We equip camera aircraft with our own gimbals and sell them to film and survey crews. We need a Y6 coaxial hexacopter, three arms with two rotors each, ready to fly but without packs, gimbal or camera.

1. Payload: 1.5 kg of gimbal and camera. The gimbal's top plate is 2 to 3 mm thick, with four M3 holes 72 mm across by 146 mm fore and aft. Everything hangs up to 250 mm below that plate and must clear the ground. It must not fall if a mounting tears. It needs pack voltage at 2 A and three signals.
2. Each rotor gives 21 N alone at 6,750 rpm. Total lift is at least 1.8 times take-off weight. An arm must bear both its rotors at full thrust without damage.
3. Crews own four-cell packs: 14.8 V, 5,200 mAh, 35C, 133 x 45 x 34 mm, 450 g. We want 8 minutes' hover with payload and a fifth of the charge left. Packs are changed in the field without tools.
4. Mass with packs, without payload: 4 kg at most.
5. Size: within a 1.4 m circle with the rotors turning, and 600 mm high.
6. It stands on a 20 degree slope without tipping, and takes a touchdown at 0.5 m/s with payload undamaged.
7. The compass keeps its heading to the airframe within 1 degree.
8. Use: outdoors, dry weather, 0 to 40 °C.
9. Repair: arms, motors and electronics come out with hand tools, with no soldering inside the aircraft.
10. Volume: 100 a year. Cost aim: 450 euros for the frame's parts, without motors, electronics and packs. We have no budget for moulds.

The designer's answer:

**Lift, motors and packs**

I allow 3.5 kg for the aircraft with packs: frame 1.4, drives and wiring 1.2, packs 0.9. With payload that is 5.0 kg, or 49 N. Six rotors at 21 N give 126 N. I take off a fifth because each lower rotor works in the wash of the upper one, which leaves 101 N, or 2.05 times the weight.

A 14 x 4.7 inch propeller should need about 0.39 N m at full thrust, an estimate to be tested. A 700 rpm/V motor gives 0.0136 N m per ampere, so that is 28.6 A. Hover needs about half the thrust and so about 0.19 N m, under the motor's rated 0.27. Speed controllers of 40 A cover the peak.

I estimate 50 A in hover. Two packs give 10.4 Ah x 0.8 / 50 A, or 10 minutes. One pack would lighten the aircraft, but would still last under 6 minutes. At full thrust each pack gives 86 A, against 182 A at 35C and a 200 A connector.

**How far out the rotors sit**

The motor axes stand 450 mm from the centre. With 178 mm blades the aircraft sweeps a 1,256 mm circle. The size limit would allow 522 mm, but the same arm would then bend 3.2 mm instead of 1.8. At 450 mm there is still room for the antenna on the rear arm: its edge lies at 223 mm and the blades begin at 272 mm.

**Arms that flat plates can grip**

Each arm is a 20 mm square tube with a 1 mm wall, in 6061-T6 aluminium. Two rotors put 42 N on it, 342 mm beyond the outer root bolt. With a second moment of area of about 4,500 mm⁴ it bends 1.8 mm. Stress at the drilled section is about 40 MPa, and up to three times that at the holes' edges, against a yield of 240. A round tube of the same size and wall has 2,701 mm⁴, would bend 3.0 mm, and would need saddles.

The root bolts are 50 mm apart, so the inner one reacts 42 x 342 / 50 = 287 N and the outer one 329 N. Bonded sleeves stop the bolts from crushing the thin tube. At the tip, two identical plates grip the tube and face their motors up and down, so one shape serves all six mounts.

**A hub of sheet and posts**

The hub is a 3 mm lower plate and a 2 mm upper plate, held 20 mm apart by 14 tapped posts, four plain ones round the cage bolts, and three webs. A moulded hub would be neater, but there is no money for moulds. Carbon-epoxy sheet would be stiffer and much stronger. The cost aim decides for phenolic laminate, which also insulates beside the power board. The price is strength, which I return to in the check.

A third plate ties the arm bolts together 6 mm higher and carries the flight controller. Four pairs of ribs and two rings form a cage round it, whose top stands 31 mm above the controller.

**Standing over a camera**

Three vertical legs under the arms would be simplest. With the centre of mass taken at arm height, 410 mm, a 20 degree slope needs 149 mm from the centre to each side of the support triangle. That puts the legs at 298 mm, inside the lower rotors' discs.

I use two arches instead, splayed 9 degrees, with skids 574 mm apart. The rubber buffers stand 202 mm fore and aft, so the aircraft tips at 26 degrees along its length and 35 across. Each arch is a crossbar and two bolted legs: cut in one piece it would take a blank of 594 x 393 mm, most of it waste.

The gimbal's rubber mounts end 316 mm above the ground, which leaves 63 mm under a 3 mm gimbal plate and a 250 mm payload. They hang from a 3 mm tray. A 2 mm tray would see 2.25 times the bending stress. A steel rope round the tray's middle bar is there to catch the gimbal if the mounts tear.

**Packs in, board above**

The packs lie across the tray between two printed stops. Each slides in from its own side over a sill 4 mm above the pads and drops behind it. Two straps hold both and close under the tray. The board's guard clears the packs by 8.6 mm, and by 4.1 mm while one is lifted.

The speed controllers lie under the hub's sides with their heat plates down in the open air.

**Quiet gyros, true compass**

Hover turns the rotors at about 6,750 x √(49/101) = 4,700 rpm, or 78 Hz. The 62 g controller stack hangs on three gel mounts of 1.2 N/mm, so it bounces at √(3,600 / 0.062) / 2π = 38 Hz, well below that.

The compass stands on a mast 200 mm out on the rear arm, with its underside 90 mm above the tube. The mast's foot has a 20.2 mm groove astride the arm. Over its 28.6 mm length, 0.2 mm of play would be 0.4 degrees, and a tube 0.2 mm undersize would make it 0.8. So a steel shim 28 mm long is glued into each side of the groove, 0.1 mm thick for a full-size tube and up to 0.2 for a small one. Chosen in steps of 0.05 mm, the thickest pair that goes in leaves less than 0.05 mm of play, or 0.1 degrees.

**Leads**

Motor leads run inside the arms, leave through rubber bushes in the side webs and plug into the speed controllers. Board, speed controllers and battery sockets are soldered on the bench as one harness. A twelve-way loom joins the board to the flight controller, and a five-way lead feeds the gimbal.

**Cutting, turning, printing**

At 100 a year the frame comes from sheet, tube and bar. Plates are routed, with 2.3 mm slots for 2 mm tabs and a round relief beside each tab so that its shoulder seats. Arms, skids and mast are sawn; skids and mast are 7075-T6. Metal posts and sleeves are turned, and the leaning gear brackets milled. The board guard and battery stops are printed in PA12. The power board is an FR4 circuit board made for this aircraft. Motors, propellers, the other electronics, rubber, shims and fasteners are bought.

**Assembly and service**

Each arm tip and the hub are built upside down, so that standing bolts pilot the pieces. The lower plate closes the hub, then the harness goes in. Controller stack, landing gear, cage, tray, skids and mast follow. The mast's foot is shimmed to its arm, and the compass's heading is checked against the airframe once the mast is glued. A new rear arm needs new shims and the same check. Propellers go on with no pack aboard. For repair, the motors unplug and the harness comes out whole.

**Check against the brief**

1. Payload: room and interfaces met, with 63 mm under the camera, mounts 72 by 146 mm apart, and pack voltage at 2 A and three signals at the gimbal's socket. The safety rope and the 12 mm tray bar that holds it, cut from carbon-epoxy, are to be drop-tested with the payload.
2. Lift: 2.05 by calculation, to be tested. Full thrust on an arm: missed. The tube bears it, at about 120 MPa against 240, but the plates do not. With one rotor at full thrust on the ground I estimate 41 MPa in the upper plate and 47 in the crossbar, against about 50 for the laminate. Both rotors of an arm would about double the upper plate's figure.
3. Hover: 10 minutes estimated, to be tested. Pack change without tools: met.
4. Mass: 3.5 kg estimated, to be weighed.
5. Size: met, 1,256 mm circle against 1,400 and 519 mm high against 600.
6. Slope: met, 26 degrees at the worst against 20. Touchdown at 0.5 m/s: missed. The legs' toes stand only 1.9 mm off the ground and the buffers are centred 71 mm away along the skids, so a firm landing reaches the toes. I estimate about 130 MPa at the tray's screws, far over the laminate's strength. Stronger sheet alone would leave the toes striking, so larger, softer buffers must keep them off the ground through the whole stop. Their size has to be worked out and drop-tested with the payload, and they will raise the aircraft a little.
7. Compass: to be tested. The shimmed foot allows 0.1 degrees, on a full-size tube or a small one. The arm's root bolts can shift 0.4 mm over 50 mm, another 0.5 degrees, which makes 0.6; the glued joints above the foot add to that and may take 0.4, so the heading is checked on every aircraft, with the motors off and at hover current, whose field can turn it.
8. Dry outdoor use, 0 to 40 °C: to be tested, for the heat of motors and speed controllers at 40 °C and the packs' hover time at 0 °C.
9. Repair: met, with hand tools and no soldering. A motor needs its arm tip opened, and a front arm needs the harness lowered first, because the guard covers the nut of its inner bolt.
10. Cost: not costed. Sawn tube and mould-free parts serve it, but the sum has to be worked out with carbon-epoxy sheet before release.

I would not fly this frame in phenolic. The remedy is carbon-epoxy sheet of the same thicknesses, which needs the buyer's agreement on cost. Carbon conducts, so the lower plate must be insulated where it faces the power board. The model that follows still has phenolic sheet, listed there as standing for carbon-epoxy, and 24 mm buffers, and both must change before release.

design.py (build123d, millimetres) builds the pieces and their assembly, and ends with product, the parts list, where each made piece names the folder of its shop programs. Its other words: bodies: what moves as one, the first standing still; joins: how the copies of a body hold; joints: a tree, each at 0 in the pose drawn; cables: drawn only; order: each copy with the way it comes from, and how far; show: about six seconds of the product at work; carries: the load of its use; yearly: how many are made in a year; spec: the ratings, loads, sizes and flows of such a product; drives: what moves each axis; tools: tool points with their payload; balances: it walks, flies, swims or balances. Part 1 of 3:

FILE: design.py
"""The nose points to -y."""
import math

from build123d import *


# ---- Stock and fasteners
CARBON_SHEET = "carbon-epoxy sheet, quasi-isotropic twill, 45 GPa or more"
CARBON_TUBE = "square carbon-epoxy tube, wrapped 0/90 under a twill skin, 45 GPa or more"
CARBON_ROD = "pultruded carbon-epoxy rod and round tube"
LAMINATE = "phenolic laminate"
ARM_TUBE = "aluminium 6061-T6"
PULTRUSION = "aluminium 7075-T6"
ALUMINIUM = "aluminium 6061-T6"
PLATE, THICK_PLATE = 2, 3  # the thicker sheet is for the legs, the hub plate that they hang from and the payload tray
M3, M3_CORE, HOLE = 3, 2.5, 3.2
TAP_DEPTH, CORE_DEPTH = 8, 10.5  # blind M3 holes
SLOT = PLATE + 0.3  # takes the tab of another plate
RELIEF = 1.2  # radius beside each tab, so that its shoulder seats
POST_D, BREAK, M3_WASHER = 6, 0.3, (7, 0.5)
PLUG_GRIP = 0.04  # of a plug in its socket
STRONG_TIE_W, STRONG_TIE_T, STRONG_TIE_HEAD, TIE_SLOT = 3.6, 1.2, (6.2, 6.4, 4.6), (5.5, 3.3)

# ---- Arms; stations are radii from the hub's centre
ARM_ANGLES = {"left": 210, "right": 330, "rear": 90}
ARM, ARM_WALL, ARM_Z = 20, 1, 410
ARM_ROOT, ARM_TIP, MOTOR_R = 48, 426, 450
ROOT_BOLTS, TIP_BOLTS = (58, 108), (398, 418)
ROOT_BOLT_LENGTH, WING_SPAN, WING_H, WING, WING_BOSS = 40, 20, 10, (6, 1.5), (8, 6, 4.5)  # the front arms' inner bolts have wings
SLEEVE_D, SLEEVE_HOLE, SLEEVE_PINCH = 5, 5.1, 0.1  # bonded in; lets each bolt squeeze the tube so far and no further
BUSH_DEPTH, BUSH_WALL, BUSH_GRIP = 4, 0.8, 0.5  # guards the wires at the tube's ends

# ---- Motor plate, about the motor's axis, x outward
MOTOR_POSTS = [(14, 20), (14, -20), (-12, 23), (-12, -23)]
MOTOR_PLATE_CORNERS = [(-60, 10), (-46, 10), (-13, 29), (20, 24.5)]
MOTOR_PLATE_WAISTS = [(2, 24.5), (18, 0)]
MOTOR_PITCHES, MOTOR_OPENING = (19, 25), 12  # the crossed M3 pattern of 28 mm outrunners

# ---- Hub
LOWER_Z, UPPER_Z, HUB_TOP = ARM_Z - ARM / 2 - THICK_PLATE, ARM_Z + ARM / 2, ARM_Z + ARM / 2 + PLATE
HUB_TIP, HUB_TIP_HALF, HUB_CORNER = 116, 18, 4
HUB_FRONT, HUB_LIP, HUB_WAIST, HUB_EAR = (48, -89), (40, -107), (55, 50), (46, 106)
ROOT_POSTS, ROOT_POST_OFFSET, SIDE_POST = (88, 110), 13.5, (62, 28)
LOWER_OPENING, UPPER_OPENING = 62, 36
LOOM_WINDOW_Y, LOOM_WINDOW = -50, (30, 14)
UPPER_WINDOW_AT, UPPER_WINDOW = (13, -47), (18, 10)
SIDE_ANGLE, SIDE_WEB_R = 30, 63  # of the hub's right side, between two arms
WEB_STATIONS = {270: 85, SIDE_ANGLE: SIDE_WEB_R, 180 - SIDE_ANGLE: SIDE_WEB_R}  # direction: distance from the centre
WEB_LENGTH, WEB_TAB, WEB_TAB_X = 94, 12, 18
WEB_HOLES, WEB_HOLE_D, WEB_EYE_D, WEB_TIE_X = (20, 35), 10, 6, 9
TOP_GAP, TOP_TIP_HALF, TOP_WAIST, TOP_OPENING = 6, 13, 42, 34
TOP_Z = HUB_TOP + TOP_GAP

# ---- Controller stack
DECK_D, DECK_POST_R, DECK_POST, DECK_TIE_R = 56, 22.5, 25, 22
# The 62 g stack hangs by its upper deck on three gel mounts of 1.2 N/mm, which lie within 3 mm of the height of its centre of mass.
# It bounces at 38 Hz and rocks at 44 Hz, above the attitude loop and under the rotors' 79 Hz in hover; its sway at 19 Hz hardly turns the gyros.
ISOLATOR_D, ISOLATOR_H, ISOLATOR_STUD, ISOLATOR_R, DECK_EAR = 8, 8, 6, 34, 10
ISOLATOR_Z = TOP_Z + PLATE + DECK_POST
CONTROLLER_DECK_Z = ISOLATOR_Z + ISOLATOR_H
DECK_Z = CONTROLLER_DECK_Z - DECK_POST - PLATE
CONTROLLER, CONTROLLER_PAD = (32, 45, 18), (28, 28, 2)
RECEIVER, RECEIVER_PAD = (38, 22, 11), (30, 18, 1)
CONTROLLER_PLUG, LEAD_PLUG = (16.3, 4.2, 5.7), (6.3, 4.2, 5.7)  # JST GH, twelve and four ways
PORT_RECESS, PORT_DEPTH, LOOM_PORT_X, LEAD_PORTS_X = 1, 3, 4, (0, 9)  # loom in front; antenna and receiver behind

# ---- Cage; rib points are (radius, height above the hub)
RIB_ANGLES, RIB_GAP = (70, 110, 250, 290), 8
RING_OD, RING_ID, RING_GAP, RING_TOP = 128, 92, 10, 94
RING_SCREW_R, RING_SCREW_ANGLES = 56, (0, 35, 145, 180, 215, 325, *RIB_ANGLES)
NOSE_TOP, NOSE_BOTTOM, NOSE_R = RING_TOP - PLATE, RING_TOP - PLATE - RING_GAP, 42
RIB_OUTER = [(111, 0), (104, 58), (RING_OD / 2, NOSE_TOP)]
RIB_INNER = [(83, 0), (80, 45), (RING_OD / 2 + 1, 76)]
RIB_BOLTS, RIB_FOOT_BOLT = [(86, 62), (98, 32)], (97, 5)
NOSE_TAB_R, FOOT_TAB_R, RIB_TAB = 55, 98, 7
CAGE_BOLT_R, EAR_R, EAR_WIDTH = 106, 113, 18
RIB_FOOT_FROM, RIB_FOOT_LENGTH, RIB_FOOT_HEIGHT = 92, 19, 10  # block between each pair of ribs

# ---- Landing gear; points lie in the plane of an arch, (across, up from the skids)
SPLAY, FOOT_Y, SKID_X, SKID_Z = 9, 131, 287, 12
ARCH_OUTER = [(296.5, 3), (241, 140), (106, 351)]
ARCH_INNER = [(277.5, -3), (181, 181), (62, 331)]
ARCH_SHOULDER, ARCH_TOP, ARCH_TOE = [(84, 370), (37, 383)], 383, (290, -9.5)
CROSSBAR_BOTTOM = 324
WINDOW_EYE, WINDOW_EYE_R, WINDOW_TIP, WINDOW_TIP_R = (13.5, 354), 7.5, (56.5, 350), 3.5
WINDOW_CROWN, WINDOW_END = (36, 360), 70
LEG_BOLTS, BRACE_SCREWS = [(72, 332), (100, 343)], [(173, 228), (242, 106)]
BRACKET_SCREW, HANGER_TOP_SCREW, HANGER_SCREW = (45, 374), 365, (16, 332)
BLOCK = 10  # width of the gear's brackets and blocks
BRACKET_THICK, BRACKET_HEIGHT, BRACKET_HOLE_X = 11, 24, 5
HANGER_DROP, HANGER_FOOT, HANGER_HOLE_X, HANGER_HOLE_IN = 6, (42, 12), 10, 5.5
BRACE_BLOCK_THICK, BRACE_BLOCK_LENGTH, BRACE_BLOCK_HOLE = 8, 19, 14.5
BRACE_RAIL, BRACE_DIAGONAL, BRACE_PLAY = 14, 12, 0.6
SKID_D, SKID_WALL, SKID_LENGTH = 8, 1, 550
GROMMET_HOLE, GROMMET_D, GROMMET_FLANGE = 12, 16, 2
BUFFER_Y, BUFFER_D, BUFFER_LENGTH = 202, 2 * SKID_Z, 18
CAP_D, CAP_LENGTH, CAP_END, CAP_EDGE = 10.5, 34, 3, 2
RUBBER_BORE = 7.7  # of grommets, buffers and caps before they are stretched over the skid
TRAY, TRAY_WINGS, TRAY_WINDOW, TRAY_BAR = (118, 159), (154, 118), (26, 84), 12
GIMBAL_MOUNT_AT, GIMBAL_MOUNT_D, GIMBAL_MOUNT_H, MOUNT_THREAD = (36, 73), 11, 15, 5
GIMBAL_PLATE = 2  # room under the screws' heads for the gimbal's top plate, which may be 2 to 3 thick
GIMBAL_SOCKET_AT, GIMBAL_SOCKET, GIMBAL_SOCKET_DEPTH = (18, 61), (16, 12, 6), 7  # the gimbal's supply and signals

MOTOR_D, BASE_H, TUBE_D, TUBE_H = 35, 5, 12, 25
SHAFT_D, BEARING_D, BEARING_RACE, BEARING_H = 4, 9, 6.2, 4  # 684ZZ
STATOR_D, STATOR_Z, STATOR_H, TEETH, TOOTH = 28, 9, 14, 12, 2
MAGNETS, MAGNET_W, AIR_GAP, CAN_WALL = 14, 5, 0.3, 1.2
VENT_W, VENT_FLOOR, VENT_R = 8.4, 1.5, 8  # four windows in the base's side; the leads leave through the one at +y
LEAD_TAIL, LEAD_Z = (7.6, 2), 3.2  # where the leads join the winding
CAN_Z, CAN_TOP, CAP_TOP = 6, 27, 33
CLIP_GROOVE, CLIP_D, CLIP_H = 3.2, 7, 0.6  # DIN 6799
ADAPTER_D, ADAPTER_H, ADAPTER_SCREW_R, STUD_D, STUD_H = 19, 5, 7.5, 6, 22
SEAT_Z = CAP_TOP + ADAPTER_H

# ---- Propeller, 14 x 4.7 inch; the blade's rows are radius, chord and thickness
PROP_HUB_D, PROP_HUB_H, WASHER_H = 16, 8, 1.6
PROP_PITCH, ROOT_ANGLE, CAMBER = 4.7 * 25.4, 26, 0.04
AEROFOIL = [[(0.45, 0), (0.35, 0.42), (0.1, 0.6), (-0.25, 0.4), (-0.55, 0)], [(-0.55, 0), (-0.2, -0.28), (0.15, -0.4), (0.36, -0.3), (0.45, 0)]]
BLADE = [(5, 10, 5), (22, 18, 4), (50, 32, 3), (85, 38, 2.6), (120, 34, 2), (150, 26, 1.6), (170, 17, 1.1), (178, 9, 0.8)]

# ---- Power system under the hub
# A row of three speed controllers lies under each side of the hub, in the open air; stations count outward and aft from its centre
ESC, ESC_PAD, ESC_R, ESC_PITCH, ESC_MIDDLE = (36, 20, 9), (18, 18, 3), 61, 23, -14
ESC_PAD_R, ESC_TIE_R, ESC_Z = 54, 57, LOWER_Z - ESC_PAD[2] - ESC[2] / 2
BULLET_D, BULLET_DEPTH, BULLET_SLEEVE, BULLET_PITCH = 3.5, 7, (5, 8), 6  # 3.5 mm bullets, which pass through the arm one by one
BOARD_T, BOARD_POST, BOARD_CORNER = 2, 12, 4
BOARD_OUTLINE, BOARD_POSTS = [(36, -60), (46, -28), (15, 26), (15, 50)], [(30, -54), (-30, -54), (0, 37)]
BOARD_TOP = LOWER_Z - BOARD_POST
GUARD_FLOOR, GUARD_ROOM, GUARD_RIM, GUARD_BOSS, GUARD_RECESS = 1.2, 3, 1.6, 10, (6.4, 1.8)  # the board's joints stand 2 proud
GUARD_Z = BOARD_TOP - BOARD_T - GUARD_ROOM - GUARD_FLOOR
SUPPLY_R, SUPPLY_PITCH, SUPPLY_HOLE, SIGNAL_R, SIGNAL_HOLE = 14, 7.8, 2.5, 19, 0.7  # where a speed controller's leads are soldered through the board
POWER_AT, POWER, POWER_DEPTH, POWER_GRIP, POWER_PITCH = (67, -40), (20, 21, 10), 11, 13, 10  # the battery connector, with 6.5 mm bullets
POWER_EAR_X, POWER_EAR, POWER_EAR_PITCH, GUARD_WING = 5, 7.5, 30, (83, 42)  # its two ears, as thick as the board, and the guard's wing under them
POWER_PAD_AT, POWER_PAD, POWER_PAD_PITCH, POWER_PAD_HOLE, GIMBAL_PADS_Y = (20, -39), (19, 7.4), 12, 4.4, 45
HEADER_Y, HEADER, HEADER_PLUG_H = -54, (26, 4.5, 6), 2.5  # JST PH, twelve ways
# The packs lie across the aircraft between two stops. Each slides in from its own side over a sill, meets the far wall and drops behind the sill;
# two straps, which close in the open under the tray, then hold both down
BATTERY, BATTERY_EDGE, BATTERY_GAP, BATTERY_PAD = (133, 45, 34), 3, 1, (24, 90, 2)
BATTERY_Y = (BATTERY[1] + BATTERY_GAP) / 2
BAY = (BATTERY[0] + 2 * BATTERY_GAP, 2 * BATTERY[1] + 3 * BATTERY_GAP)
STOP_W, STOP_WALL, STOP_WALL_H, SILL_H, STOP_CHEEK, STOP_CHEEK_H, STOP_BOLT_Y = 8, 3, 16, BATTERY_PAD[2] + 4, (13, 10), 8, 52
BATTERY_LIFT = SILL_H - BATTERY_PAD[2] + 0.5
STRAP_X, STRAP_W, STRAP_T, STRAP_SLOT_Y, STRAP_LAP, BUCKLE = 50, 20, 1.5, 52, 70, (25, 9, 3)

# ---- Antenna mast on the rear arm
MAST_R, MAST_D, MAST_BORE, MAST_LENGTH, MAST_SOCKET = 200, 5, 5.1, 80, 10
MAST_FOOT_D, MAST_FOOT_T, MAST_FOOT_H, MAST_BOSS_D, MAST_BOLT_Y = 35, 3, 16, 9, 13.5
MAST_HEAD_D, MAST_HEAD_T, MAST_HEAD_H = 20, 2, 14
MAST_GROOVE, MAST_SKIRT = ARM + 0.2, 2.5  # the foot sits astride the arm
MAST_SHIM = (28, (MAST_GROOVE - ARM) / 2, MAST_SKIRT)  # one in each side of the groove, chosen to fit the tube, keeps the foot within 0.1 degrees of the arm
MAST_STRAP_W, MAST_STRAP_T = 8, 6
MAST_PAD = (18, MAST_STRAP_W, 3)  # two posts stop the clamp with this rubber squeezed by 0.5, whatever the tube's own 0.2
TIE_Z, TIE_W, TIE_T, TIE_HEAD = 42, 2.5, 1, (3.6, 5, 4.7)
ANTENNA_D, ANTENNA_H, ANTENNA_SEAM, ANTENNA_FLATS, ANTENNA_BOSS = 46, 9, 3.5, (32, 26), (5.5, 3)

ON_FLOOR = (Align.CENTER, Align.CENTER, Align.MIN)
HANGING = (Align.CENTER, Align.CENTER, Align.MAX)
FLIP = Rot(180, 0, 0)


def turned(point, angle):
    """A point of the plan, turned about the hub's centre."""
    return tuple(Vector(*point).rotate(Axis.Z, angle))[:2]


def both_sides(points):
    return [(side * x, y) for x, y in points for side in (1, -1)]


def four_corners(x, y):
    return both_sides([(x, -y), (x, y)])


# ---- Frames of reference
ARMS = [Rot(0, 0, angle) * Pos(0, 0, ARM_Z) for angle in ARM_ANGLES.values()]
MOUNTS = [arm * Pos(MOTOR_R, 0, 0) * Rot(flip, 0, 0) * Pos(0, 0, ARM / 2) for arm in ARMS for flip in (0, 180)]
MOTORS = [mount * Pos(0, 0, PLATE) for mount in MOUNTS]
ROTORS = [f"{arm} {level}" for arm in ARM_ANGLES for level in ("upper", "lower")]
RIBS = [Rot(0, 0, angle) * Pos(0, 0, HUB_TOP) for angle in RIB_ANGLES]
# z = 0 of an arch is the face between legs and crossbar, and +z points away from the aircraft
ARCHES = [Rot(0, 0, end) * Pos(0, -FOOT_Y, SKID_Z) * Rot(90 - SPLAY, 0, 0) * Pos(0, 0, THICK_PLATE / 2) for end in (0, 180)]
LEAN = math.tan(math.radians(SPLAY))


def on_arch(x, up, out=0):
    return (ARCHES[0] * Pos(x, up, out)).position


BRACKET_Y = -on_arch(0, 0).Y - (LOWER_Z - on_arch(0, 0).Z) * LEAN
BRACKET_DROP = LOWER_Z - on_arch(*BRACKET_SCREW).Z
HANGER_HEEL = on_arch(0, HANGER_SCREW[1] - HANGER_DROP)
TRAY_TOP, TRAY_BOTTOM = HANGER_HEEL.Z, HANGER_HEEL.Z - THICK_PLATE

# A brace lies in the plane through its four corner blocks, which leans against the legs by BRACE_LEAN
BRACE_ENDS = [on_arch(*screw, -THICK_PLATE) for screw in BRACE_SCREWS]
BRACE_RUN = (BRACE_ENDS[0] - BRACE_ENDS[1]).normalized()
BRACE_NORMAL = Vector(BRACE_RUN.Z, 0, -BRACE_RUN.X).normalized()
LEG_INWARD = -Plane(ARCHES[0]).z_dir
BRACE_LEAN = -math.degrees(math.asin(BRACE_NORMAL.dot(LEG_INWARD)))
BRACE_ACROSS = BRACE_NORMAL - LEG_INWARD * BRACE_NORMAL.dot(LEG_INWARD)
BRACE_CORNERS = [Plane(end, x_dir=BRACE_ACROSS, z_dir=BRACE_ACROSS.cross(LEG_INWARD)) for end in BRACE_ENDS]
BRACE_SHEAR = math.tan(math.radians(BRACE_LEAN))
BRACE_SEATS = [corner.from_local_coords((BRACE_BLOCK_THICK / 2 + BRACE_BLOCK_HOLE * BRACE_SHEAR, BRACE_BLOCK_HOLE, 0)) for corner in BRACE_CORNERS]
BRACE_PLANE = Plane((BRACE_SEATS[1].X, 0, BRACE_SEATS[1].Z), x_dir=(0, 1, 0), z_dir=BRACE_NORMAL)
BRACE_HOLES = [(abs(seat.Y), BRACE_PLANE.to_local_coords(seat).Y) for seat in BRACE_SEATS]

HUB_POSTS = [turned((r, side * ROOT_POST_OFFSET), angle) for angle in ARM_ANGLES.values() for r in ROOT_POSTS for side in (1, -1)] + both_sides([SIDE_POST])
ROOT_HOLES = [turned((r, 0), angle) for angle in ARM_ANGLES.values() for r in ROOT_BOLTS]
CAGE_HOLES = [turned((CAGE_BOLT_R, 0), angle) for angle in RIB_ANGLES]
BRACKET_HOLES = four_corners(BRACKET_SCREW[0], BRACKET_Y - BRACKET_HOLE_X)
TRAY_HOLES = four_corners(HANGER_HOLE_X, -HANGER_HEEL.Y - HANGER_HOLE_IN)
DECK_HOLES = [turned((DECK_POST_R, 0), angle) for angle in range(0, 360, 90)]
ISOLATOR_HOLES = [turned((ISOLATOR_R, 0), angle) for angle in ARM_ANGLES.values()]
RING_HOLES = [turned((RING_SCREW_R, 0), angle) for angle in RING_SCREW_ANGLES]
WEBS = [Rot(0, 0, angle) * Pos(distance, 0, 0) * Rot(0, 0, 90) for angle, distance in WEB_STATIONS.items()]
ROWS = {1: Rot(0, 0, SIDE_ANGLE), -1: Rot(0, 0, 180 - SIDE_ANGLE)}  # right and left
BERTHS = [row * Pos(0, side * (ESC_MIDDLE + k * ESC_PITCH)) for side, row in ROWS.items() for k in (-1, 0, 1)]  # one for each speed controller
ESC_TIE_SLOTS = [row * Pos(ESC_TIE_R, side * (ESC_MIDDLE + (k - 1.5) * ESC_PITCH)) for side, row in ROWS.items() for k in range(4)]
SUPPLY_PADS = [[tuple((berth * Pos(SUPPLY_R, pole * SUPPLY_PITCH / 2)).position)[:2] for pole in (1, -1)] for berth in BERTHS]  # minus, plus
SIGNAL_PADS = [tuple((berth * Pos(SIGNAL_R, 0)).position)[:2] for berth in BERTHS]
POWER_PADS = [[(side * POWER_PAD_AT[0], POWER_PAD_AT[1] + side * pole * POWER_PAD_PITCH / 2) for pole in (-1, 1)] for side in ROWS]  # minus, plus
# A battery socket's front ear is bolted to the guard, and its rear ear is screwed, with the guard, to a post of the lower plate
SOCKET_BOLTS, SOCKET_POSTS = (both_sides([(POWER_AT[0] + POWER_EAR_X, POWER_AT[1] + end * POWER_EAR_PITCH / 2)]) for end in (-1, 1))
GUARD_POSTS = BOARD_POSTS + SOCKET_POSTS
STOP_HOLES = four_corners((BAY[0] + STOP_W) / 2, STOP_BOLT_Y)
GIMBAL_TIE_X = GIMBAL_SOCKET_AT[0] + GIMBAL_SOCKET[0] / 2
MOTOR_HOLES = [turned((MOTOR_PITCHES[k % 2] / 2, 0), 45 + 90 * k) for k in range(4)]


# ======== Routed plates

def hub_sketch(front):
    """What both hub plates share: three arm roots, ears for the rear ribs, bolt holes and slots for the webs."""
    root = [turned((HUB_TIP, side * HUB_TIP_HALF), ARM_ANGLES["right"]) for side in (-1, 1)]
    half = [*front, *root, HUB_WAIST, HUB_EAR, (HUB_TIP_HALF, HUB_TIP)]
    with BuildSketch() as hub:
        Polygon(*half, *[(-x, y) for x, y in reversed(half)], align=None)
        fillet(hub.vertices().filter_by(lambda v: abs(v.Y - HUB_WAIST[1]) < 0.1), 20 * HUB_CORNER)
        fillet(hub.vertices().filter_by(lambda v: math.hypot(v.X, v.Y) > HUB_TIP - 16), HUB_CORNER)
        with Locations(*HUB_POSTS, *ROOT_HOLES):
            Circle(HOLE / 2, mode=Mode.SUBTRACT)
        with Locations(*WEBS), Locations((WEB_TAB_X, 0), (-WEB_TAB_X, 0)):
            SlotOverall(WEB_TAB + SLOT, SLOT, mode=Mode.SUBTRACT)
    return hub.sketch


def rib_slots(radius):
    """Places of the tabs of all eight ribs at that radius."""
    return [Rot(0, 0, angle) * Pos(radius, side * (RIB_GAP + PLATE) / 2) for angle in RIB_ANGLES for side in (1, -1)]


def make_lower_plate():
    outline = hub_sketch([HUB_LIP, HUB_FRONT])
    with BuildPart() as plate:
        with BuildSketch():
            add(outline)
            Circle(LOWER_OPENING / 2, mode=Mode.SUBTRACT)
            with Locations((0, LOOM_WINDOW_Y)):
                SlotOverall(*LOOM_WINDOW, mode=Mode.SUBTRACT)
            with Locations(*ESC_TIE_SLOTS):
                RectangleRounded(*TIE_SLOT, RELIEF, mode=Mode.SUBTRACT)
            with Locations(*CAGE_HOLES, *GUARD_POSTS, *BRACKET_HOLES):
                Circle(HOLE / 2, mode=Mode.SUBTRACT)
        extrude(amount=THICK_PLATE)
    return plate.part


def make_upper_plate():
    outline = hub_sketch([HUB_FRONT])
    with BuildPart() as plate:
        with BuildSketch():
            add(outline)
            with Locations(*[Rot(0, 0, angle) * Pos(EAR_R - 11, 0) for angle in RIB_ANGLES[2:]]):
                RectangleRounded(22, EAR_WIDTH, 3)  # ears under the front ribs
            Circle(UPPER_OPENING / 2, mode=Mode.SUBTRACT)
            with Locations(*both_sides([UPPER_WINDOW_AT])):
                SlotOverall(*UPPER_WINDOW, mode=Mode.SUBTRACT)
            with Locations(*CAGE_HOLES):
                Circle(HOLE / 2, mode=Mode.SUBTRACT)
            with Locations(*rib_slots(FOOT_TAB_R)):
                SlotOverall(RIB_TAB + SLOT, SLOT, mode=Mode.SUBTRACT)
        extrude(amount=PLATE)
    return plate.part


def make_top_plate():
    """Three lobes tie the arm bolts together and carry the controller stack."""
    with BuildPart() as plate:
        with BuildSketch() as lobes:
            with BuildLine():
                for angle in ARM_ANGLES.values():
                    tip = Line(turned((HUB_TIP, -TOP_TIP_HALF), angle), turned((HUB_TIP, TOP_TIP_HALF), angle))
                    ThreePointArc(tip @ 1, turned((TOP_WAIST, 0), angle + 60), turned((HUB_TIP, -TOP_TIP_HALF), angle + 120))
            make_face()
            fillet(lobes.vertices(), HUB_CORNER)
            Circle(TOP_OPENING / 2, mode=Mode.SUBTRACT)
            with Locations(*ROOT_HOLES, *ISOLATOR_HOLES):
                Circle(HOLE / 2, mode=Mode.SUBTRACT)
        extrude(amount=PLATE)
    return plate.part


def tabs(places, length):
    """Tabs that stand one plate thickness off an edge along x, with a relief at each root."""
    with Locations(*places):
        Rectangle(length, 2 * PLATE)
        with GridLocations(length + 2 * RELIEF, 0, 2, 1):
            Circle(RELIEF, mode=Mode.SUBTRACT)


def make_web():
    with BuildPart() as web:
        with BuildSketch():
            Rectangle(WEB_LENGTH, ARM)
            tabs(four_corners(WEB_TAB_X, ARM / 2), WEB_TAB)
            with Locations(*both_sides([(x, 0) for x in WEB_HOLES])):
                Circle(WEB_HOLE_D / 2, mode=Mode.SUBTRACT)
            Circle(WEB_EYE_D / 2, mode=Mode.SUBTRACT)
            with Locations(*both_sides([(WEB_TIE_X, 0)])):
                SlotOverall(WEB_EYE_D, SLOT, mode=Mode.SUBTRACT)
        extrude(amount=PLATE)
    return web.part


def make_motor_plate():
    tail, neck, inner, outer = MOTOR_PLATE_CORNERS
    with BuildPart() as plate:
        with BuildSketch() as outline:
            with BuildLine():
                Polyline((tail[0], 0), tail, neck, inner)
                ThreePointArc(inner, MOTOR_PLATE_WAISTS[0], outer)
                mirror(about=Plane.XZ)
                ThreePointArc(outer, MOTOR_PLATE_WAISTS[1], (outer[0], -outer[1]))
            make_face()
            fillet(outline.vertices().filter_by(lambda v: abs(v.Y) > 1), HUB_CORNER)
            Circle(MOTOR_OPENING / 2, mode=Mode.SUBTRACT)
            with PolarLocations(sum(MOTOR_PITCHES) / 4, 4, 45):
                SlotCenterToCenter((MOTOR_PITCHES[1] - MOTOR_PITCHES[0]) / 2, HOLE, mode=Mode.SUBTRACT)
            with Locations(*MOTOR_POSTS, *[(r - MOTOR_R, 0) for r in TIP_BOLTS]):
                Circle(HOLE / 2, mode=Mode.SUBTRACT)
        extrude(amount=PLATE)
    return plate.part


def make_rib():
    throat = (RIB_INNER[-1][0], NOSE_BOTTOM)
    with BuildPart() as rib:
        with BuildSketch():
            with BuildLine():
                ThreePointArc(*RIB_OUTER)
                Polyline(RIB_OUTER[-1], (NOSE_R, NOSE_TOP), (NOSE_R, NOSE_BOTTOM), throat, RIB_INNER[-1])
                ThreePointArc(*RIB_INNER)
                Line(RIB_INNER[0], RIB_OUTER[0])
            make_face()
            tabs([(NOSE_TAB_R, NOSE_TOP), (NOSE_TAB_R, NOSE_BOTTOM), (FOOT_TAB_R, 0)], RIB_TAB)
            with Locations((throat[0] - RELIEF, throat[1])):
                Circle(RELIEF, mode=Mode.SUBTRACT)
            with Locations(*RIB_BOLTS, RIB_FOOT_BOLT):
                Circle(HOLE / 2, mode=Mode.SUBTRACT)
        extrude(amount=PLATE)
    return rib.part


def make_ring():
    with BuildPart() as ring:
        with BuildSketch():
            Circle(RING_OD / 2)
            Circle(RING_ID / 2, mode=Mode.SUBTRACT)
            with Locations(*RING_HOLES):
                Circle(HOLE / 2, mode=Mode.SUBTRACT)
            with Locations(*rib_slots(NOSE_TAB_R)):
                SlotOverall(RIB_TAB + SLOT, SLOT, mode=Mode.SUBTRACT)
        extrude(amount=PLATE)
    return ring.part


def deck_sketch():
    with BuildSketch() as disc:
        Circle(DECK_D / 2)
        with Locations(*DECK_HOLES):
            Circle(HOLE / 2, mode=Mode.SUBTRACT)
        with PolarLocations(DECK_TIE_R, 4, 45):
            SlotOverall(12, 4, rotation=90, mode=Mode.SUBTRACT)  # for cable ties
    return disc.sketch


def make_deck():
    disc = deck_sketch()
    with BuildPart() as deck:
        extrude(disc, amount=PLATE)
    return deck.part


def make_controller_deck():
    """The upper deck, with an ear over each arm for a gel mount"""
    disc = deck_sketch()
    with BuildPart() as deck:
        with BuildSketch() as outline:
            for angle in ARM_ANGLES.values():
                SlotCenterPoint(turned((DECK_D / 2, 0), angle), turned((ISOLATOR_R, 0), angle), DECK_EAR)
            Circle(DECK_D / 2 - 1, mode=Mode.SUBTRACT)
            add(disc)
            fillet(outline.vertices().filter_by(lambda v: abs(math.hypot(v.X, v.Y) - DECK_D / 2) < 0.01 and abs(v.Y) > 1), HUB_CORNER)
            with Locations(*ISOLATOR_HOLES):
                Circle(HOLE / 2, mode=Mode.SUBTRACT)
        extrude(amount=PLATE)
    return deck.part


def arch_sketch():
    """The right half of an arch, which crossbar and leg share."""
    with BuildSketch() as arch:
        with BuildLine():
            ThreePointArc(*ARCH_INNER)
            ThreePointArc(ARCH_INNER[0], ARCH_TOE, ARCH_OUTER[0])
            ThreePointArc(*ARCH_OUTER)
            ThreePointArc(ARCH_OUTER[-1], *ARCH_SHOULDER)
            Polyline(ARCH_SHOULDER[-1], (0, ARCH_TOP), (0, ARCH_INNER[-1][1]), ARCH_INNER[-1])
        make_face()
        with Locations(*LEG_BOLTS):
            Circle(HOLE / 2, mode=Mode.SUBTRACT)
    return arch.sketch


def make_leg():
    arch = arch_sketch()
    with BuildPart() as leg:
        with BuildSketch():
            add(arch)
            split(bisect_by=Plane.YZ.offset(ARCH_INNER[-1][0] + 1))
            with Locations(*BRACE_SCREWS):
                Circle(HOLE / 2, mode=Mode.SUBTRACT)
            with Locations((SKID_X, 0)):
                Circle(GROMMET_HOLE / 2, mode=Mode.SUBTRACT)
        extrude(amount=THICK_PLATE, dir=(0, 0, 1))
    return leg.part


def make_crossbar():
    arch = arch_sketch()
    with BuildPart() as bar:
        with BuildSketch():
            add(arch)
            split(bisect_by=Plane.ZX.offset(CROSSBAR_BOTTOM))
            with Locations((0, CROSSBAR_BOTTOM)):
                Rectangle(LEG_BOLTS[0][0] - 3, 10, align=Align.MIN)
            with BuildLine():
                eye = CenterArc(WINDOW_EYE, WINDOW_EYE_R, 90, 180)
                tip = CenterArc(WINDOW_TIP, WINDOW_TIP_R, -90, 90 + WINDOW_END)
                Line(eye @ 1, tip @ 0)
                ThreePointArc(tip @ 1, WINDOW_CROWN, eye @ 0)
            make_face(mode=Mode.SUBTRACT)
            with Locations(BRACKET_SCREW, HANGER_SCREW):
                Circle(HOLE / 2, mode=Mode.SUBTRACT)
            mirror(about=Plane.YZ)
            with Locations((0, HANGER_TOP_SCREW)):
                Circle(HOLE / 2, mode=Mode.SUBTRACT)
        extrude(amount=PLATE, dir=(0, 0, 1))
    return bar.part


def make_brace():
    """Two rails and two diagonals between the front and the rear leg; x runs fore and aft."""
    (top_x, top_y), (low_x, low_y) = BRACE_HOLES
    taper, reach = (low_x - top_x) / (top_y - low_y), BRACE_BLOCK_HOLE - BRACE_PLAY
    half = [(low_x + reach + taper * BRACE_RAIL / 2, low_y - BRACE_RAIL / 2), (top_x + reach - taper * BRACE_RAIL / 2, top_y + BRACE_RAIL / 2)]
    with BuildPart() as brace:
        with BuildSketch() as lattice:
            with Locations((0, top_y), (0, low_y)):
                Rectangle(3 * low_x, BRACE_RAIL)
            for side in (1, -1):
                start, end = Vector(side * top_x, top_y), Vector(-side * low_x, low_y)
                SlotCenterPoint((start + end) / 2, end, BRACE_DIAGONAL)
            Polygon(*half, *[(-x, y) for x, y in reversed(half)], align=None, mode=Mode.INTERSECT)
            fillet(lattice.vertices(), 2.5)
            with Locations(*both_sides(BRACE_HOLES)):
                Circle(HOLE / 2, mode=Mode.SUBTRACT)
        extrude(amount=PLATE)
    return brace.part


def make_tray():
    """Carries the batteries on top and the gimbal's four rubber mounts below; its middle bar takes the safety wire"""
    with BuildPart() as tray:
        with BuildSketch() as outline:
            Rectangle(*TRAY)
            Rectangle(*TRAY_WINGS)
            fillet(outline.vertices(), HUB_CORNER)
            with Locations(*TRAY_HOLES, *STOP_HOLES, *four_corners(*GIMBAL_MOUNT_AT)):
                Circle(HOLE / 2, mode=Mode.SUBTRACT)
            with Locations(*four_corners(STRAP_X, STRAP_SLOT_Y)):
                SlotOverall(STRAP_W + 2 * STRAP_T + 1, 2 * STRAP_T, mode=Mode.SUBTRACT)
            with Locations((GIMBAL_TIE_X, GIMBAL_SOCKET_AT[1])), GridLocations(0, GIMBAL_SOCKET[1] + TIE_SLOT[1], 1, 2):
                RectangleRounded(*TIE_SLOT, RELIEF, mode=Mode.SUBTRACT)
            with GridLocations(TRAY_BAR + TRAY_WINDOW[0], 0, 2, 1):
                RectangleRounded(*TRAY_WINDOW, 8, mode=Mode.SUBTRACT)
        extrude(amount=THICK_PLATE)
    return tray.part


# ======== Sawn tubes

def make_arm():
    with BuildPart() as arm:
        with BuildSketch(Plane.YZ.offset(ARM_ROOT)):
            RectangleRounded(ARM, ARM, ARM_WALL)
            Rectangle(ARM - 2 * ARM_WALL, ARM - 2 * ARM_WALL, mode=Mode.SUBTRACT)
        extrude(amount=ARM_TIP - ARM_ROOT)
        with Locations(*[(r, 0) for r in ROOT_BOLTS + TIP_BOLTS]):
            Hole(SLEEVE_HOLE / 2)
    return arm.part


def make_skid():
    with BuildPart() as skid:
        with BuildSketch():
            Circle(SKID_D / 2)
            Circle(SKID_D / 2 - SKID_WALL, mode=Mode.SUBTRACT)
        extrude(amount=SKID_LENGTH / 2, both=True)
    return skid.part


def make_mast():
    with BuildPart() as mast:
        Cylinder(MAST_D / 2, MAST_LENGTH, align=ON_FLOOR)
    return mast.part


# ======== Turned pieces

def blind_hole(d, depth):
    """Drilled along -z from the current places, ending in the drill's point."""
    Cylinder(d / 2, depth, align=HANGING, mode=Mode.SUBTRACT)
    with Locations(Pos(0, 0, -depth) * FLIP):
        Cone(d / 2, 0, d / 2 / math.tan(math.radians(59)), align=ON_FLOOR, mode=Mode.SUBTRACT)


def spacer(d, length, bore, tapped=0):
    with BuildPart() as post:
        Cylinder(d / 2, length, align=ON_FLOOR)
        chamfer(post.edges().filter_by(GeomType.CIRCLE), BREAK)
        Hole(bore / 2)
        if tapped:
            with Locations(FLIP, Pos(0, 0, length)):
                Cylinder(M3 / 2, tapped, align=HANGING, mode=Mode.SUBTRACT)
    return post.part


def make_plain_post():
    return spacer(POST_D, ARM, HOLE)


def make_hub_post():
    return spacer(POST_D, ARM, M3_CORE, TAP_DEPTH)


def make_sleeve():
    return spacer(SLEEVE_D, ARM - SLEEVE_PINCH, HOLE)


def make_top_spacer():
    return spacer(POST_D, TOP_GAP, HOLE)


def make_rib_spacer():
    return spacer(POST_D, RIB_GAP, HOLE)


def make_ring_spacer():
    return spacer(POST_D, RING_GAP, M3)


def make_board_post():
    return spacer(POST_D, BOARD_POST, M3)


def mast_fitting(d, flange, height):
    with BuildPart() as fitting:
        Cylinder(d / 2, flange, align=ON_FLOOR)
        Cylinder(MAST_BOSS_D / 2, height, align=ON_FLOOR)
        chamfer(fitting.edges().group_by(Axis.Z)[-1], BREAK)
        with Locations((0, 0, height)):
            Cylinder(MAST_BORE / 2, MAST_SOCKET, align=HANGING, mode=Mode.SUBTRACT)
    return fitting.part


def make_mast_foot():
    turning = mast_fitting(MAST_FOOT_D, MAST_SKIRT + MAST_FOOT_T, MAST_SKIRT + MAST_FOOT_H)
    with BuildPart() as foot:
        add(turning)
        Box(2 * MAST_FOOT_D, MAST_GROOVE, MAST_SKIRT, align=ON_FLOOR, mode=Mode.SUBTRACT)
        with GridLocations(0, 2 * MAST_BOLT_Y, 1, 2):
            Hole(HOLE / 2)
    return foot.part


def make_mast_head():
    return mast_fitting(MAST_HEAD_D, MAST_HEAD_T, MAST_HEAD_H)


# ======== Milled blocks; each hole's plane lies on the face where it starts, with z pointing out

BRACKET_TOP_HOLE = Plane((BRACKET_HOLE_X, 0, 0), z_dir=(0, 1, 0))
BRACKET_SIDE_HOLE = Plane((-BRACKET_DROP * LEAN, -BRACKET_DROP, 0), z_dir=(-1, LEAN, 0))
BRACE_LEG_HOLE = Plane((0, 0, 0), z_dir=(0, -1, 0))
BRACE_FACE_HOLE = Plane((BRACE_BLOCK_THICK / 2 + BRACE_BLOCK_HOLE * BRACE_SHEAR, BRACE_BLOCK_HOLE, 0), z_dir=(1, -BRACE_SHEAR, 0))
HANGER_SOLE = Plane((0, -HANGER_DROP, 0), x_dir=(1, 0, 0), z_dir=(0, -1, -LEAN))
HANGER_SOLE_HOLES = [HANGER_SOLE.location * Pos(x, y) for x, y in both_sides([(HANGER_HOLE_X, -HANGER_HOLE_IN)])]
HANGER_FACE_HOLES = [*both_sides([(HANGER_SCREW[0], 0)]), (0, HANGER_TOP_SCREW - HANGER_SCREW[1])]


def leaning_block(corners, blind, through):
    """A prism with a blind M3 hole in its end and an M3 hole through its leaning faces."""
    with BuildPart() as block:
        with BuildSketch():
            Polygon(*corners, align=None)
        extrude(amount=BLOCK / 2, both=True)
        with Locations(blind):
            blind_hole(M3_CORE, CORE_DEPTH)
            Cylinder(M3 / 2, TAP_DEPTH, align=HANGING, mode=Mode.SUBTRACT)
        with Locations(through):
            Hole(M3 / 2)
    return block.part


def make_gear_bracket():
    """Hangs a crossbar under the hub at the splay of the legs"""
    heel = -BRACKET_HEIGHT * LEAN
    corners = [(0, 0), (heel, -BRACKET_HEIGHT), (heel + BRACKET_THICK, -BRACKET_HEIGHT), (BRACKET_THICK, 0)]
    return leaning_block(corners, BRACKET_TOP_HOLE, BRACKET_SIDE_HOLE)


def make_brace_block():
    half, shift = BRACE_BLOCK_THICK / 2, BRACE_BLOCK_LENGTH * BRACE_SHEAR
    corners = [(-half, 0), (half, 0), (half + shift, BRACE_BLOCK_LENGTH), (shift - half, BRACE_BLOCK_LENGTH)]
    return leaning_block(corners, BRACE_LEG_HOLE, BRACE_FACE_HOLE)


def hanger_sketch():
    with BuildSketch() as tee:
        with Locations((0, -HANGER_DROP)):
            Rectangle(*HANGER_FOOT, align=(Align.CENTER, Align.MIN))
        with Locations((0, HANGER_FACE_HOLES[-1][1] / 2)):
            SlotCenterToCenter(HANGER_FACE_HOLES[-1][1], BLOCK - 2, rotation=90)
        fillet(tee.vertices().filter_by(lambda v: abs(v.Y - HANGER_FOOT[1] + HANGER_DROP) < 0.1), 3.5)
    return tee.sketch


def make_tray_hanger():
    """A tee behind each crossbar, with a level sole for the tray"""
    tee = hanger_sketch()
    with BuildPart() as hanger:
        extrude(tee, amount=BLOCK, dir=(0, 0, -1))
        split(bisect_by=HANGER_SOLE, keep=Keep.BOTTOM)
        with Locations(*HANGER_FACE_HOLES, *HANGER_SOLE_HOLES):
            Cylinder(M3 / 2, 3 * BLOCK, mode=Mode.SUBTRACT)
    return hanger.part


def make_rib_foot():
    with BuildPart() as foot:
        with Locations((RIB_FOOT_FROM, 0, 0)):
            Box(RIB_FOOT_LENGTH, RIB_FOOT_HEIGHT, RIB_GAP, align=(Align.MIN, Align.MIN, Align.CENTER))
        with Locations(RIB_FOOT_BOLT, Plane((CAGE_BOLT_R, 0, 0), z_dir=(0, 1, 0))):
            Hole(HOLE / 2)
    return foot.part


def make_mast_strap():
    """Lies under the arm and carries the rubber pad and the two posts that the mast's foot is screwed down on"""
    with BuildPart() as strap:
        with BuildSketch():
            SlotCenterToCenter(2 * MAST_BOLT_Y, MAST_STRAP_W)
        extrude(amount=MAST_STRAP_T)
        with Locations(*both_sides([(MAST_BOLT_Y, 0)])):
            Hole(HOLE / 2)
    return strap.part


# ======== Power board and printed pieces

def board_sketch():
    with BuildSketch() as outline:
        Polygon(*BOARD_OUTLINE, *[(-x, y) for x, y in reversed(BOARD_OUTLINE)], align=None)
        fillet(outline.vertices(), BOARD_CORNER)
    return outline.sketch


def make_power_board():
    """Joins two batteries to six speed controllers, and supplies the flight controller and the gimbal"""
    outline = board_sketch()
    with BuildPart() as board:
        with BuildSketch():
            add(outline)
            with Locations(*BOARD_POSTS):
                Circle(HOLE / 2, mode=Mode.SUBTRACT)
            with Locations(*[at for pads in SUPPLY_PADS for at in pads]):
                Circle(SUPPLY_HOLE / 2, mode=Mode.SUBTRACT)
            with Locations(*SIGNAL_PADS):
                Circle(SIGNAL_HOLE / 2, mode=Mode.SUBTRACT)
            with Locations(*[at for pads in POWER_PADS for at in pads]):
                Circle(POWER_PAD_HOLE / 2, mode=Mode.SUBTRACT)
        extrude(amount=BOARD_T)
    return board.part


def make_board_guard():
    """A hard pan over the board's live joints, smooth toward the batteries, with a wing for each battery socket"""
    outline, height = board_sketch(), GUARD_FLOOR + GUARD_ROOM
    with BuildPart() as guard:
        with BuildSketch():
            add(outline)
            with Locations((0, POWER_AT[1])):
                RectangleRounded(2 * GUARD_WING[0], GUARD_WING[1], HUB_CORNER)
        extrude(amount=height)
        chamfer(guard.edges().group_by(Axis.Z)[0], 0.6)
        with BuildSketch(Plane.XY.offset(GUARD_FLOOR)):
            add(outline)
            offset(amount=-GUARD_RIM)
            with Locations(*BOARD_POSTS):
                Circle(GUARD_BOSS / 2, mode=Mode.SUBTRACT)
        extrude(amount=GUARD_ROOM, mode=Mode.SUBTRACT)
        with Locations(*[Pos(*at) * FLIP for at in GUARD_POSTS + SOCKET_BOLTS]):
            CounterBoreHole(HOLE / 2 + 0.1, GUARD_RECESS[0] / 2, GUARD_RECESS[1])
    return guard.part


def make_battery_stop():
    """Across one end of the bay: a sill with a ramp for the pack that comes in here, a wall for the other one, and a cheek at each side"""
    half, (cheek, cheek_w) = BAY[1] / 2, STOP_CHEEK
    with BuildPart() as stop:
        with BuildSketch(Plane.XZ):
            Polygon((0, 0), (STOP_W, 0), (STOP_W, BATTERY_PAD[2]), (STOP_WALL, SILL_H), (0, SILL_H), align=None)
        extrude(amount=STOP_BOLT_Y, both=True)
        with BuildSketch(Plane.YZ) as wall:
            with Locations((BATTERY_GAP, 0)):
                Rectangle(half + BATTERY_GAP, STOP_WALL_H, align=Align.MIN)
            fillet(wall.vertices().group_by(Axis.Y)[-1], HUB_CORNER)
        extrude(amount=STOP_WALL)
        with BuildSketch():
            with Locations((STOP_W - cheek / 2, 0)), GridLocations(0, 2 * half + cheek_w, 1, 2):
                RectangleRounded(cheek, cheek_w, 2)
        extrude(amount=STOP_CHEEK_H)
        with Locations((STOP_W / 2, 0)), GridLocations(0, 2 * STOP_BOLT_Y, 1, 2):
            Hole(HOLE / 2 + 0.1)
    return stop.part


# ======== Bought: the motor, in its parts

def ring_of(outside, inside, z, height):
    with BuildSketch(Plane.XY.offset(z)) as ring:
        Circle(outside / 2)
        Circle(inside / 2, mode=Mode.SUBTRACT)
    with BuildPart() as part:
        extrude(ring.sketch, amount=height)
    return part.part


def make_motor_base():
    with BuildPart() as base:
        Cylinder(MOTOR_D / 2, BASE_H, align=ON_FLOOR)
        chamfer(base.edges().group_by(Axis.Z)[0], 0.6)
        Cylinder(TUBE_D / 2, TUBE_H, align=ON_FLOOR)
        Hole(BEARING_D / 2 - 0.7)
        with Locations(FLIP, Pos(0, 0, TUBE_H)):
            Cylinder(BEARING_D / 2, BEARING_H, align=HANGING, mode=Mode.SUBTRACT)
        with Locations(*MOTOR_HOLES):
            Hole(M3 / 2)
        with Locations((0, 0, VENT_FLOOR)), PolarLocations(VENT_R, 4):
            Box(MOTOR_D / 2, VENT_W, BASE_H, align=(Align.MIN, Align.CENTER, Align.MIN), mode=Mode.SUBTRACT)
    return base.part


def make_motor_stator():
    with BuildPart() as stator:
        with BuildSketch(Plane.XY.offset(STATOR_Z)):
            Circle(STATOR_D / 2)
            Circle(STATOR_D / 2 - 1, mode=Mode.SUBTRACT)
            with PolarLocations(STATOR_D / 2, TEETH, 180 / TEETH):
                Rectangle(4, 1.6, mode=Mode.SUBTRACT)
            Circle(TUBE_D / 2 + 1.5)
            with PolarLocations(10, TEETH):
                Rectangle(7, TOOTH)
            Circle(TUBE_D / 2, mode=Mode.SUBTRACT)
        extrude(amount=STATOR_H)
    return stator.part


def make_motor_winding():
    """A coil round each tooth, the ring of their connections, and the tail where the three leads begin."""
    links = ring_of(20, 17, STATOR_Z - 3, 1.5)
    with BuildPart() as winding:
        with BuildSketch(Plane.YZ.offset(8.2), mode=Mode.PRIVATE) as turn:
            with Locations((0, STATOR_Z + STATOR_H / 2)):
                Rectangle(TOOTH + 2, STATOR_H + 4)
                Rectangle(TOOTH, STATOR_H, mode=Mode.SUBTRACT)
        coil = extrude(turn.sketch, amount=4.4, mode=Mode.PRIVATE)
        add(links)
        with Locations((0, VENT_R + 0.2, VENT_FLOOR + 0.3)):
            Box(*LEAD_TAIL, BASE_H, align=(Align.CENTER, Align.MIN, Align.MIN))
        with PolarLocations(0, TEETH):
            add(coil)
    return winding.part


def make_motor_bell():
    """The steel can with its fourteen magnets."""
    can, inner = ring_of(MOTOR_D, MOTOR_D - 2 * CAN_WALL, CAN_Z, CAN_TOP - CAN_Z), STATOR_D / 2 + AIR_GAP
    with BuildPart() as bell:
        add(can)
        with BuildSketch(Plane.XY.offset(STATOR_Z)):
            with PolarLocations(inner, MAGNETS):
                Rectangle(MOTOR_D / 2 - inner - CAN_WALL / 2, MAGNET_W, align=(Align.MIN, Align.CENTER))
        extrude(amount=STATOR_H)
    return bell.part


def make_motor_cap():
    rim, bore = MOTOR_D / 2, SHAFT_D / 2
    with BuildPart() as cap:
        with BuildSketch(Plane.XZ):
            Polygon((bore, TUBE_H), (bore + 1, TUBE_H), (bore + 3, CAN_TOP + 2), (rim - CAN_WALL, CAN_TOP + 2), (rim - CAN_WALL, CAN_TOP),
                    (rim, CAN_TOP), (rim, CAP_TOP - 3), (rim - 4, CAP_TOP), (bore, CAP_TOP), align=None)
        revolve(axis=Axis.Z)
        with PolarLocations(12.8, 6):
            Hole(2.6)  # cooling air
    return cap.part


def make_motor_shaft():
    groove = ring_of(2 * SHAFT_D, CLIP_GROOVE, -CLIP_H, CLIP_H)
    with BuildPart() as shaft:
        with Locations((0, 0, CAP_TOP)):
            Cylinder(SHAFT_D / 2, CAP_TOP + 2, align=HANGING)
        add(groove, mode=Mode.SUBTRACT)
    return shaft.part


def make_motor_clip():
    ring = ring_of(CLIP_D, CLIP_GROOVE, -CLIP_H, CLIP_H)
    with BuildPart() as clip:
        add(ring)
        Box(CLIP_D, 0.8 * CLIP_GROOVE, 2, align=(Align.MIN, Align.CENTER, Align.CENTER), mode=Mode.SUBTRACT)
    return clip.part


def make_bearing_outer():
    return ring_of(BEARING_D, BEARING_RACE + 0.1, 0, BEARING_H)


def make_bearing_inner():
    return ring_of(BEARING_RACE, SHAFT_D, 0, BEARING_H)

def make_prop_adapter():
    with BuildPart() as adapter:
        with Locations((0, 0, CAP_TOP)):
            Cylinder(ADAPTER_D / 2, ADAPTER_H, align=ON_FLOOR)
            Cylinder(STUD_D / 2, ADAPTER_H + STUD_H, align=ON_FLOOR)
        chamfer(adapter.edges().group_by(Axis.Z)[-1], 0.6)
        with Locations((0, 0, CAP_TOP + 2)), PolarLocations(ADAPTER_SCREW_R, 3):  # its three screws, sunk in the rim
            Cylinder(2.4, ADAPTER_H, align=ON_FLOOR, mode=Mode.SUBTRACT)
            Cylinder(1.8, 2, align=ON_FLOOR)
    return adapter.part


def make_upper_propeller():
    """Pulls toward +z when it turns anticlockwise."""
    with BuildPart() as blade:
        for r, chord, thickness in BLADE:
            angle = min(ROOT_ANGLE, math.degrees(math.atan(PROP_PITCH / (2 * math.pi * r))))
            with BuildSketch(Plane.YZ.offset(r)):
                with BuildLine():
                    for side in AEROFOIL:
                        Spline(*[turned((along * chord, up * thickness + CAMBER * chord * (1 - (2 * along + 0.1) ** 2)), angle) for along, up in side])
                make_face()
        loft()
    with BuildPart() as prop:
        Cylinder(PROP_HUB_D / 2, PROP_HUB_H)
        with PolarLocations(0, 2):
            add(blade.part)
        Hole(STUD_D / 2 + 0.05)
    return prop.part


def make_lower_propeller():
    """The other hand: pulls toward +z when it turns clockwise."""
    return mirror(make_upper_propeller(), about=Plane.XZ)


# ======== Bought: electrics, rubber and fasteners

def pad(size, radius=0):
    with BuildPart() as block:
        Box(*size, align=ON_FLOOR)
        if radius:
            fillet(block.edges().filter_by(Axis.Z), radius)
    return block.part


def make_speed_controller():
    """Its heat plate faces down, and three sockets for the motor's bullets lie in its outer end."""
    with BuildPart() as esc:
        Box(*ESC)
        fillet(esc.edges().filter_by(Axis.X), 2.5)
        with Locations(Plane.YZ.offset(ESC[0] / 2)), GridLocations(BULLET_PITCH, 0, 3, 1):
            Hole(BULLET_D / 2, BULLET_DEPTH + 0.5)
    return esc.part


def make_phase_plug():
    with BuildPart() as bullet:
        Cylinder((BULLET_D + PLUG_GRIP) / 2, BULLET_DEPTH, align=HANGING)
        chamfer(bullet.edges().group_by(Axis.Z)[0], 0.6)
        Cylinder(BULLET_SLEEVE[0] / 2, BULLET_SLEEVE[1], align=ON_FLOOR)
    return bullet.part


def port(x, end):
    """The floor of a socket in the flight controller's front (-1) or rear (1) end, with z pointing out."""
    return Pos(x, end * (CONTROLLER[1] / 2 - PORT_RECESS - PORT_DEPTH), CONTROLLER[2] / 2) * Rot(-90 * end, 0, 0)


def make_flight_controller():
    with BuildPart() as case:
        Box(*CONTROLLER, align=ON_FLOOR)
        fillet(case.edges().filter_by(Axis.Y), 3)
        with Locations(*[(0, side * CONTROLLER[1] / 2, CONTROLLER[2] / 2) for side in (1, -1)]):
            Box(CONTROLLER[0] - 5, 2 * PORT_RECESS, CONTROLLER[2] - 7, mode=Mode.SUBTRACT)
        with Locations(port(LOOM_PORT_X, -1)):
            Box(*CONTROLLER_PLUG, align=ON_FLOOR, mode=Mode.SUBTRACT)
        with Locations(*[port(x, 1) for x in LEAD_PORTS_X]):
            Box(*LEAD_PLUG, align=ON_FLOOR, mode=Mode.SUBTRACT)
    return case.part


def signal_plug(size):
    return pad((size[0] + PLUG_GRIP, size[1] + PLUG_GRIP, size[2]))


def make_cable_tie():
    """Round the mast and the antenna's lead, which lies on its -x side."""
    with BuildPart() as tie:
        with BuildSketch():
            with Locations((-MAST_D / 4, 0)):
                SlotCenterToCenter(MAST_D / 2, MAST_D + 2 * TIE_T)
                SlotCenterToCenter(MAST_D / 2, MAST_D, mode=Mode.SUBTRACT)
        extrude(amount=TIE_W / 2, both=True)
        with Locations(((MAST_D + TIE_T) / 2, 0)):
            Box(*TIE_HEAD, align=(Align.MIN, Align.CENTER, Align.CENTER))
    return tie.part


def strong_tie(width, height):
    """Drawn tight round a section that stands on z = 0, with its head on top."""
    with BuildPart() as tie:
        with BuildSketch(Plane.YZ):
            with Locations((0, height / 2)):
                RectangleRounded(width + 2 * STRONG_TIE_T, height + 2 * STRONG_TIE_T, STRONG_TIE_T)
                Rectangle(width, height, mode=Mode.SUBTRACT)
        extrude(amount=STRONG_TIE_W / 2, both=True)
        with Locations((0, 0, height)):
            Box(*STRONG_TIE_HEAD, align=ON_FLOOR)
    return tie.part


def make_antenna():
    """Two shells that meet in a seam, and a boss for the lead on the -x side."""
    rim, (bottom, top) = ANTENNA_D / 2, ANTENNA_FLATS
    with BuildPart() as puck:
        with BuildSketch(Plane.XZ):
            with BuildLine():
                Polyline((top / 2, ANTENNA_H), (0, ANTENNA_H), (0, 0), (bottom / 2, 0))
                RadiusArc((bottom / 2, 0), (rim, ANTENNA_SEAM - 0.2), -9)
                Polyline((rim, ANTENNA_SEAM - 0.2), (rim - 0.4, ANTENNA_SEAM), (rim, ANTENNA_SEAM + 0.2))
                RadiusArc((rim, ANTENNA_SEAM + 0.2), (top / 2, ANTENNA_H), -13)
            make_face()
        revolve(axis=Axis.Z)
        with BuildSketch(Plane.YZ.offset(-rim - ANTENNA_BOSS[1])):
            with Locations((0, ANTENNA_SEAM)):
                Circle(ANTENNA_BOSS[0] / 2)
        extrude(amount=rim / 2)
    return puck.part


def make_battery():
    with BuildPart() as pack:
        Box(*BATTERY, align=ON_FLOOR)
        fillet(pack.edges().filter_by(Axis.X), BATTERY_EDGE)
    return pack.part


def make_strap():
    """Round both batteries and through two slots of the tray, from the tray's underside, where it is drawn tight through its buckle and laid back on itself."""
    height, foot, side = THICK_PLATE + BATTERY_PAD[2] + BATTERY[2], STRAP_SLOT_Y - STRAP_T, BATTERY_Y + BATTERY[1] / 2
    slant = math.atan2(height - THICK_PLATE - BATTERY_EDGE, foot - side)
    half = [(foot, 0), (foot, THICK_PLATE), (side - BATTERY_EDGE * (1 - math.tan(slant / 2)), height)]
    with BuildSketch(Plane.YZ) as inside:
        Polygon(*half, *[(-y, z) for y, z in reversed(half)], align=None)
        fillet(inside.vertices().group_by(Axis.Y)[-1], BATTERY_EDGE)
    with BuildPart() as strap:
        extrude(offset(inside.sketch, amount=STRAP_T, mode=Mode.PRIVATE), amount=STRAP_W / 2, both=True)
        extrude(inside.sketch, amount=STRAP_W, both=True, mode=Mode.SUBTRACT)
        with Locations((0, 0, -STRAP_T)):
            Box(STRAP_W, STRAP_LAP, STRAP_T, align=HANGING)
        with Locations((0, STRAP_LAP / 2, -STRAP_T / 2)):
            Box(*BUCKLE, align=HANGING)
    return strap.part


def keyed_sketch(size, x, inset):
    """The section of a connector that lies along x, keyed by two cut corners."""
    with BuildSketch(Plane.YZ.offset(x)) as section:
        with Locations((0, size[2] / 2)):
            Rectangle(size[1] - 2 * inset, size[2] - 2 * inset)
        chamfer(section.vertices().group_by(Axis.X)[-1], size[2] / 4 - inset / 2)
    return section.sketch


def keyed_socket(size, depth):
    shell, mouth = keyed_sketch(size, 0, 0), keyed_sketch(size, size[0], 1)
    with BuildPart() as socket:
        extrude(shell, amount=size[0])
        extrude(mouth, amount=-depth, mode=Mode.SUBTRACT)
    return socket.part


def make_battery_socket():
    """Its two ears take the push and pull of the plug."""
    shell = keyed_socket(POWER, POWER_DEPTH)
    with BuildPart() as socket:
        add(shell)
        with BuildSketch():
            with Locations((POWER_EAR_X, 0)):
                SlotCenterToCenter(POWER_EAR_PITCH, POWER_EAR, rotation=90)
                with GridLocations(0, POWER_EAR_PITCH, 1, 2):
                    Circle(HOLE / 2, mode=Mode.SUBTRACT)
        extrude(amount=BOARD_T)
    return socket.part


def keyed_plug(size, depth, length):
    grip, nose = keyed_sketch(size, size[0], 0), keyed_sketch(size, size[0], 1 - PLUG_GRIP / 2)
    with BuildPart() as plug:
        extrude(grip, amount=length)
        extrude(nose, amount=0.5 - depth)
    return plug.part


def make_loom_socket():
    with BuildPart() as socket:
        Box(*HEADER, align=ON_FLOOR)
        with Locations((0, 0, 2)):
            Box(HEADER[0] - 1.2, HEADER[1] - 1.2, HEADER[2], align=ON_FLOOR, mode=Mode.SUBTRACT)
    return socket.part


def make_loom_plug():
    return pad((HEADER[0] - 1.2 + PLUG_GRIP, HEADER[1] - 1.2 + PLUG_GRIP, HEADER[2] - 2 + HEADER_PLUG_H))


def make_isolator():
    with BuildPart() as mount:
        Cylinder(ISOLATOR_D / 2, ISOLATOR_H, align=ON_FLOOR)
        fillet(mount.edges().filter_by(GeomType.CIRCLE), 0.5)
        with Locations((0, 0, ISOLATOR_H / 2)):
            Cylinder(M3 / 2, ISOLATOR_H + 2 * ISOLATOR_STUD)
    return mount.part


def make_gimbal_mount():
    with BuildPart() as mount:
        Cylinder(GIMBAL_MOUNT_D / 2, GIMBAL_MOUNT_H, align=ON_FLOOR)
        fillet(mount.edges().filter_by(GeomType.CIRCLE), 1)
        with Locations(FLIP, Pos(0, 0, GIMBAL_MOUNT_H)):
            Cylinder(M3 / 2, MOUNT_THREAD, align=HANGING, mode=Mode.SUBTRACT)
    return mount.part


def make_deck_post():
    with BuildPart() as post:
        with BuildSketch():
            RegularPolygon(2.75, 6, major_radius=False)
            Circle(M3 / 2, mode=Mode.SUBTRACT)
        extrude(amount=DECK_POST)
    return post.part


def make_arm_bush():
    inside = ARM - 2 * ARM_WALL
    with BuildPart() as bush:
        Box(ARM - 1, ARM - 1, BUSH_WALL, align=ON_FLOOR)
        Box(inside + BUSH_GRIP, inside + BUSH_GRIP, BUSH_DEPTH, align=HANGING)
        with BuildSketch():
            RectangleRounded(inside - 2 * BUSH_WALL, inside - 2 * BUSH_WALL, 1.5)
        extrude(amount=BUSH_DEPTH, both=True, mode=Mode.SUBTRACT)
    return bush.part


def make_web_bush():
    with BuildPart() as bush:
        Cylinder(WEB_HOLE_D / 2 + 1, BUSH_WALL, align=ON_FLOOR)
        Cylinder((WEB_HOLE_D + BUSH_GRIP) / 2, BUSH_DEPTH, align=HANGING)
        Hole(WEB_HOLE_D / 2 - BUSH_WALL)
    return bush.part


def make_grommet():
    with BuildPart() as grommet:
        with Locations(*[(0, 0, side * (THICK_PLATE + GROMMET_FLANGE) / 2) for side in (1, -1)]):
            Cylinder(GROMMET_D / 2, GROMMET_FLANGE)
        fillet(grommet.edges().filter_by(GeomType.CIRCLE), 0.8)
        Cylinder(GROMMET_HOLE / 2, THICK_PLATE)
        with Locations(Rot(SPLAY, 0, 0)):
            Hole(RUBBER_BORE / 2)  # the rubber yields to the level skid
    return grommet.part


def make_buffer():
    with BuildPart() as buffer:
        Cylinder(BUFFER_D / 2, BUFFER_LENGTH)
        fillet(buffer.edges().filter_by(GeomType.CIRCLE), 4)
        Hole(RUBBER_BORE / 2)
    return buffer.part
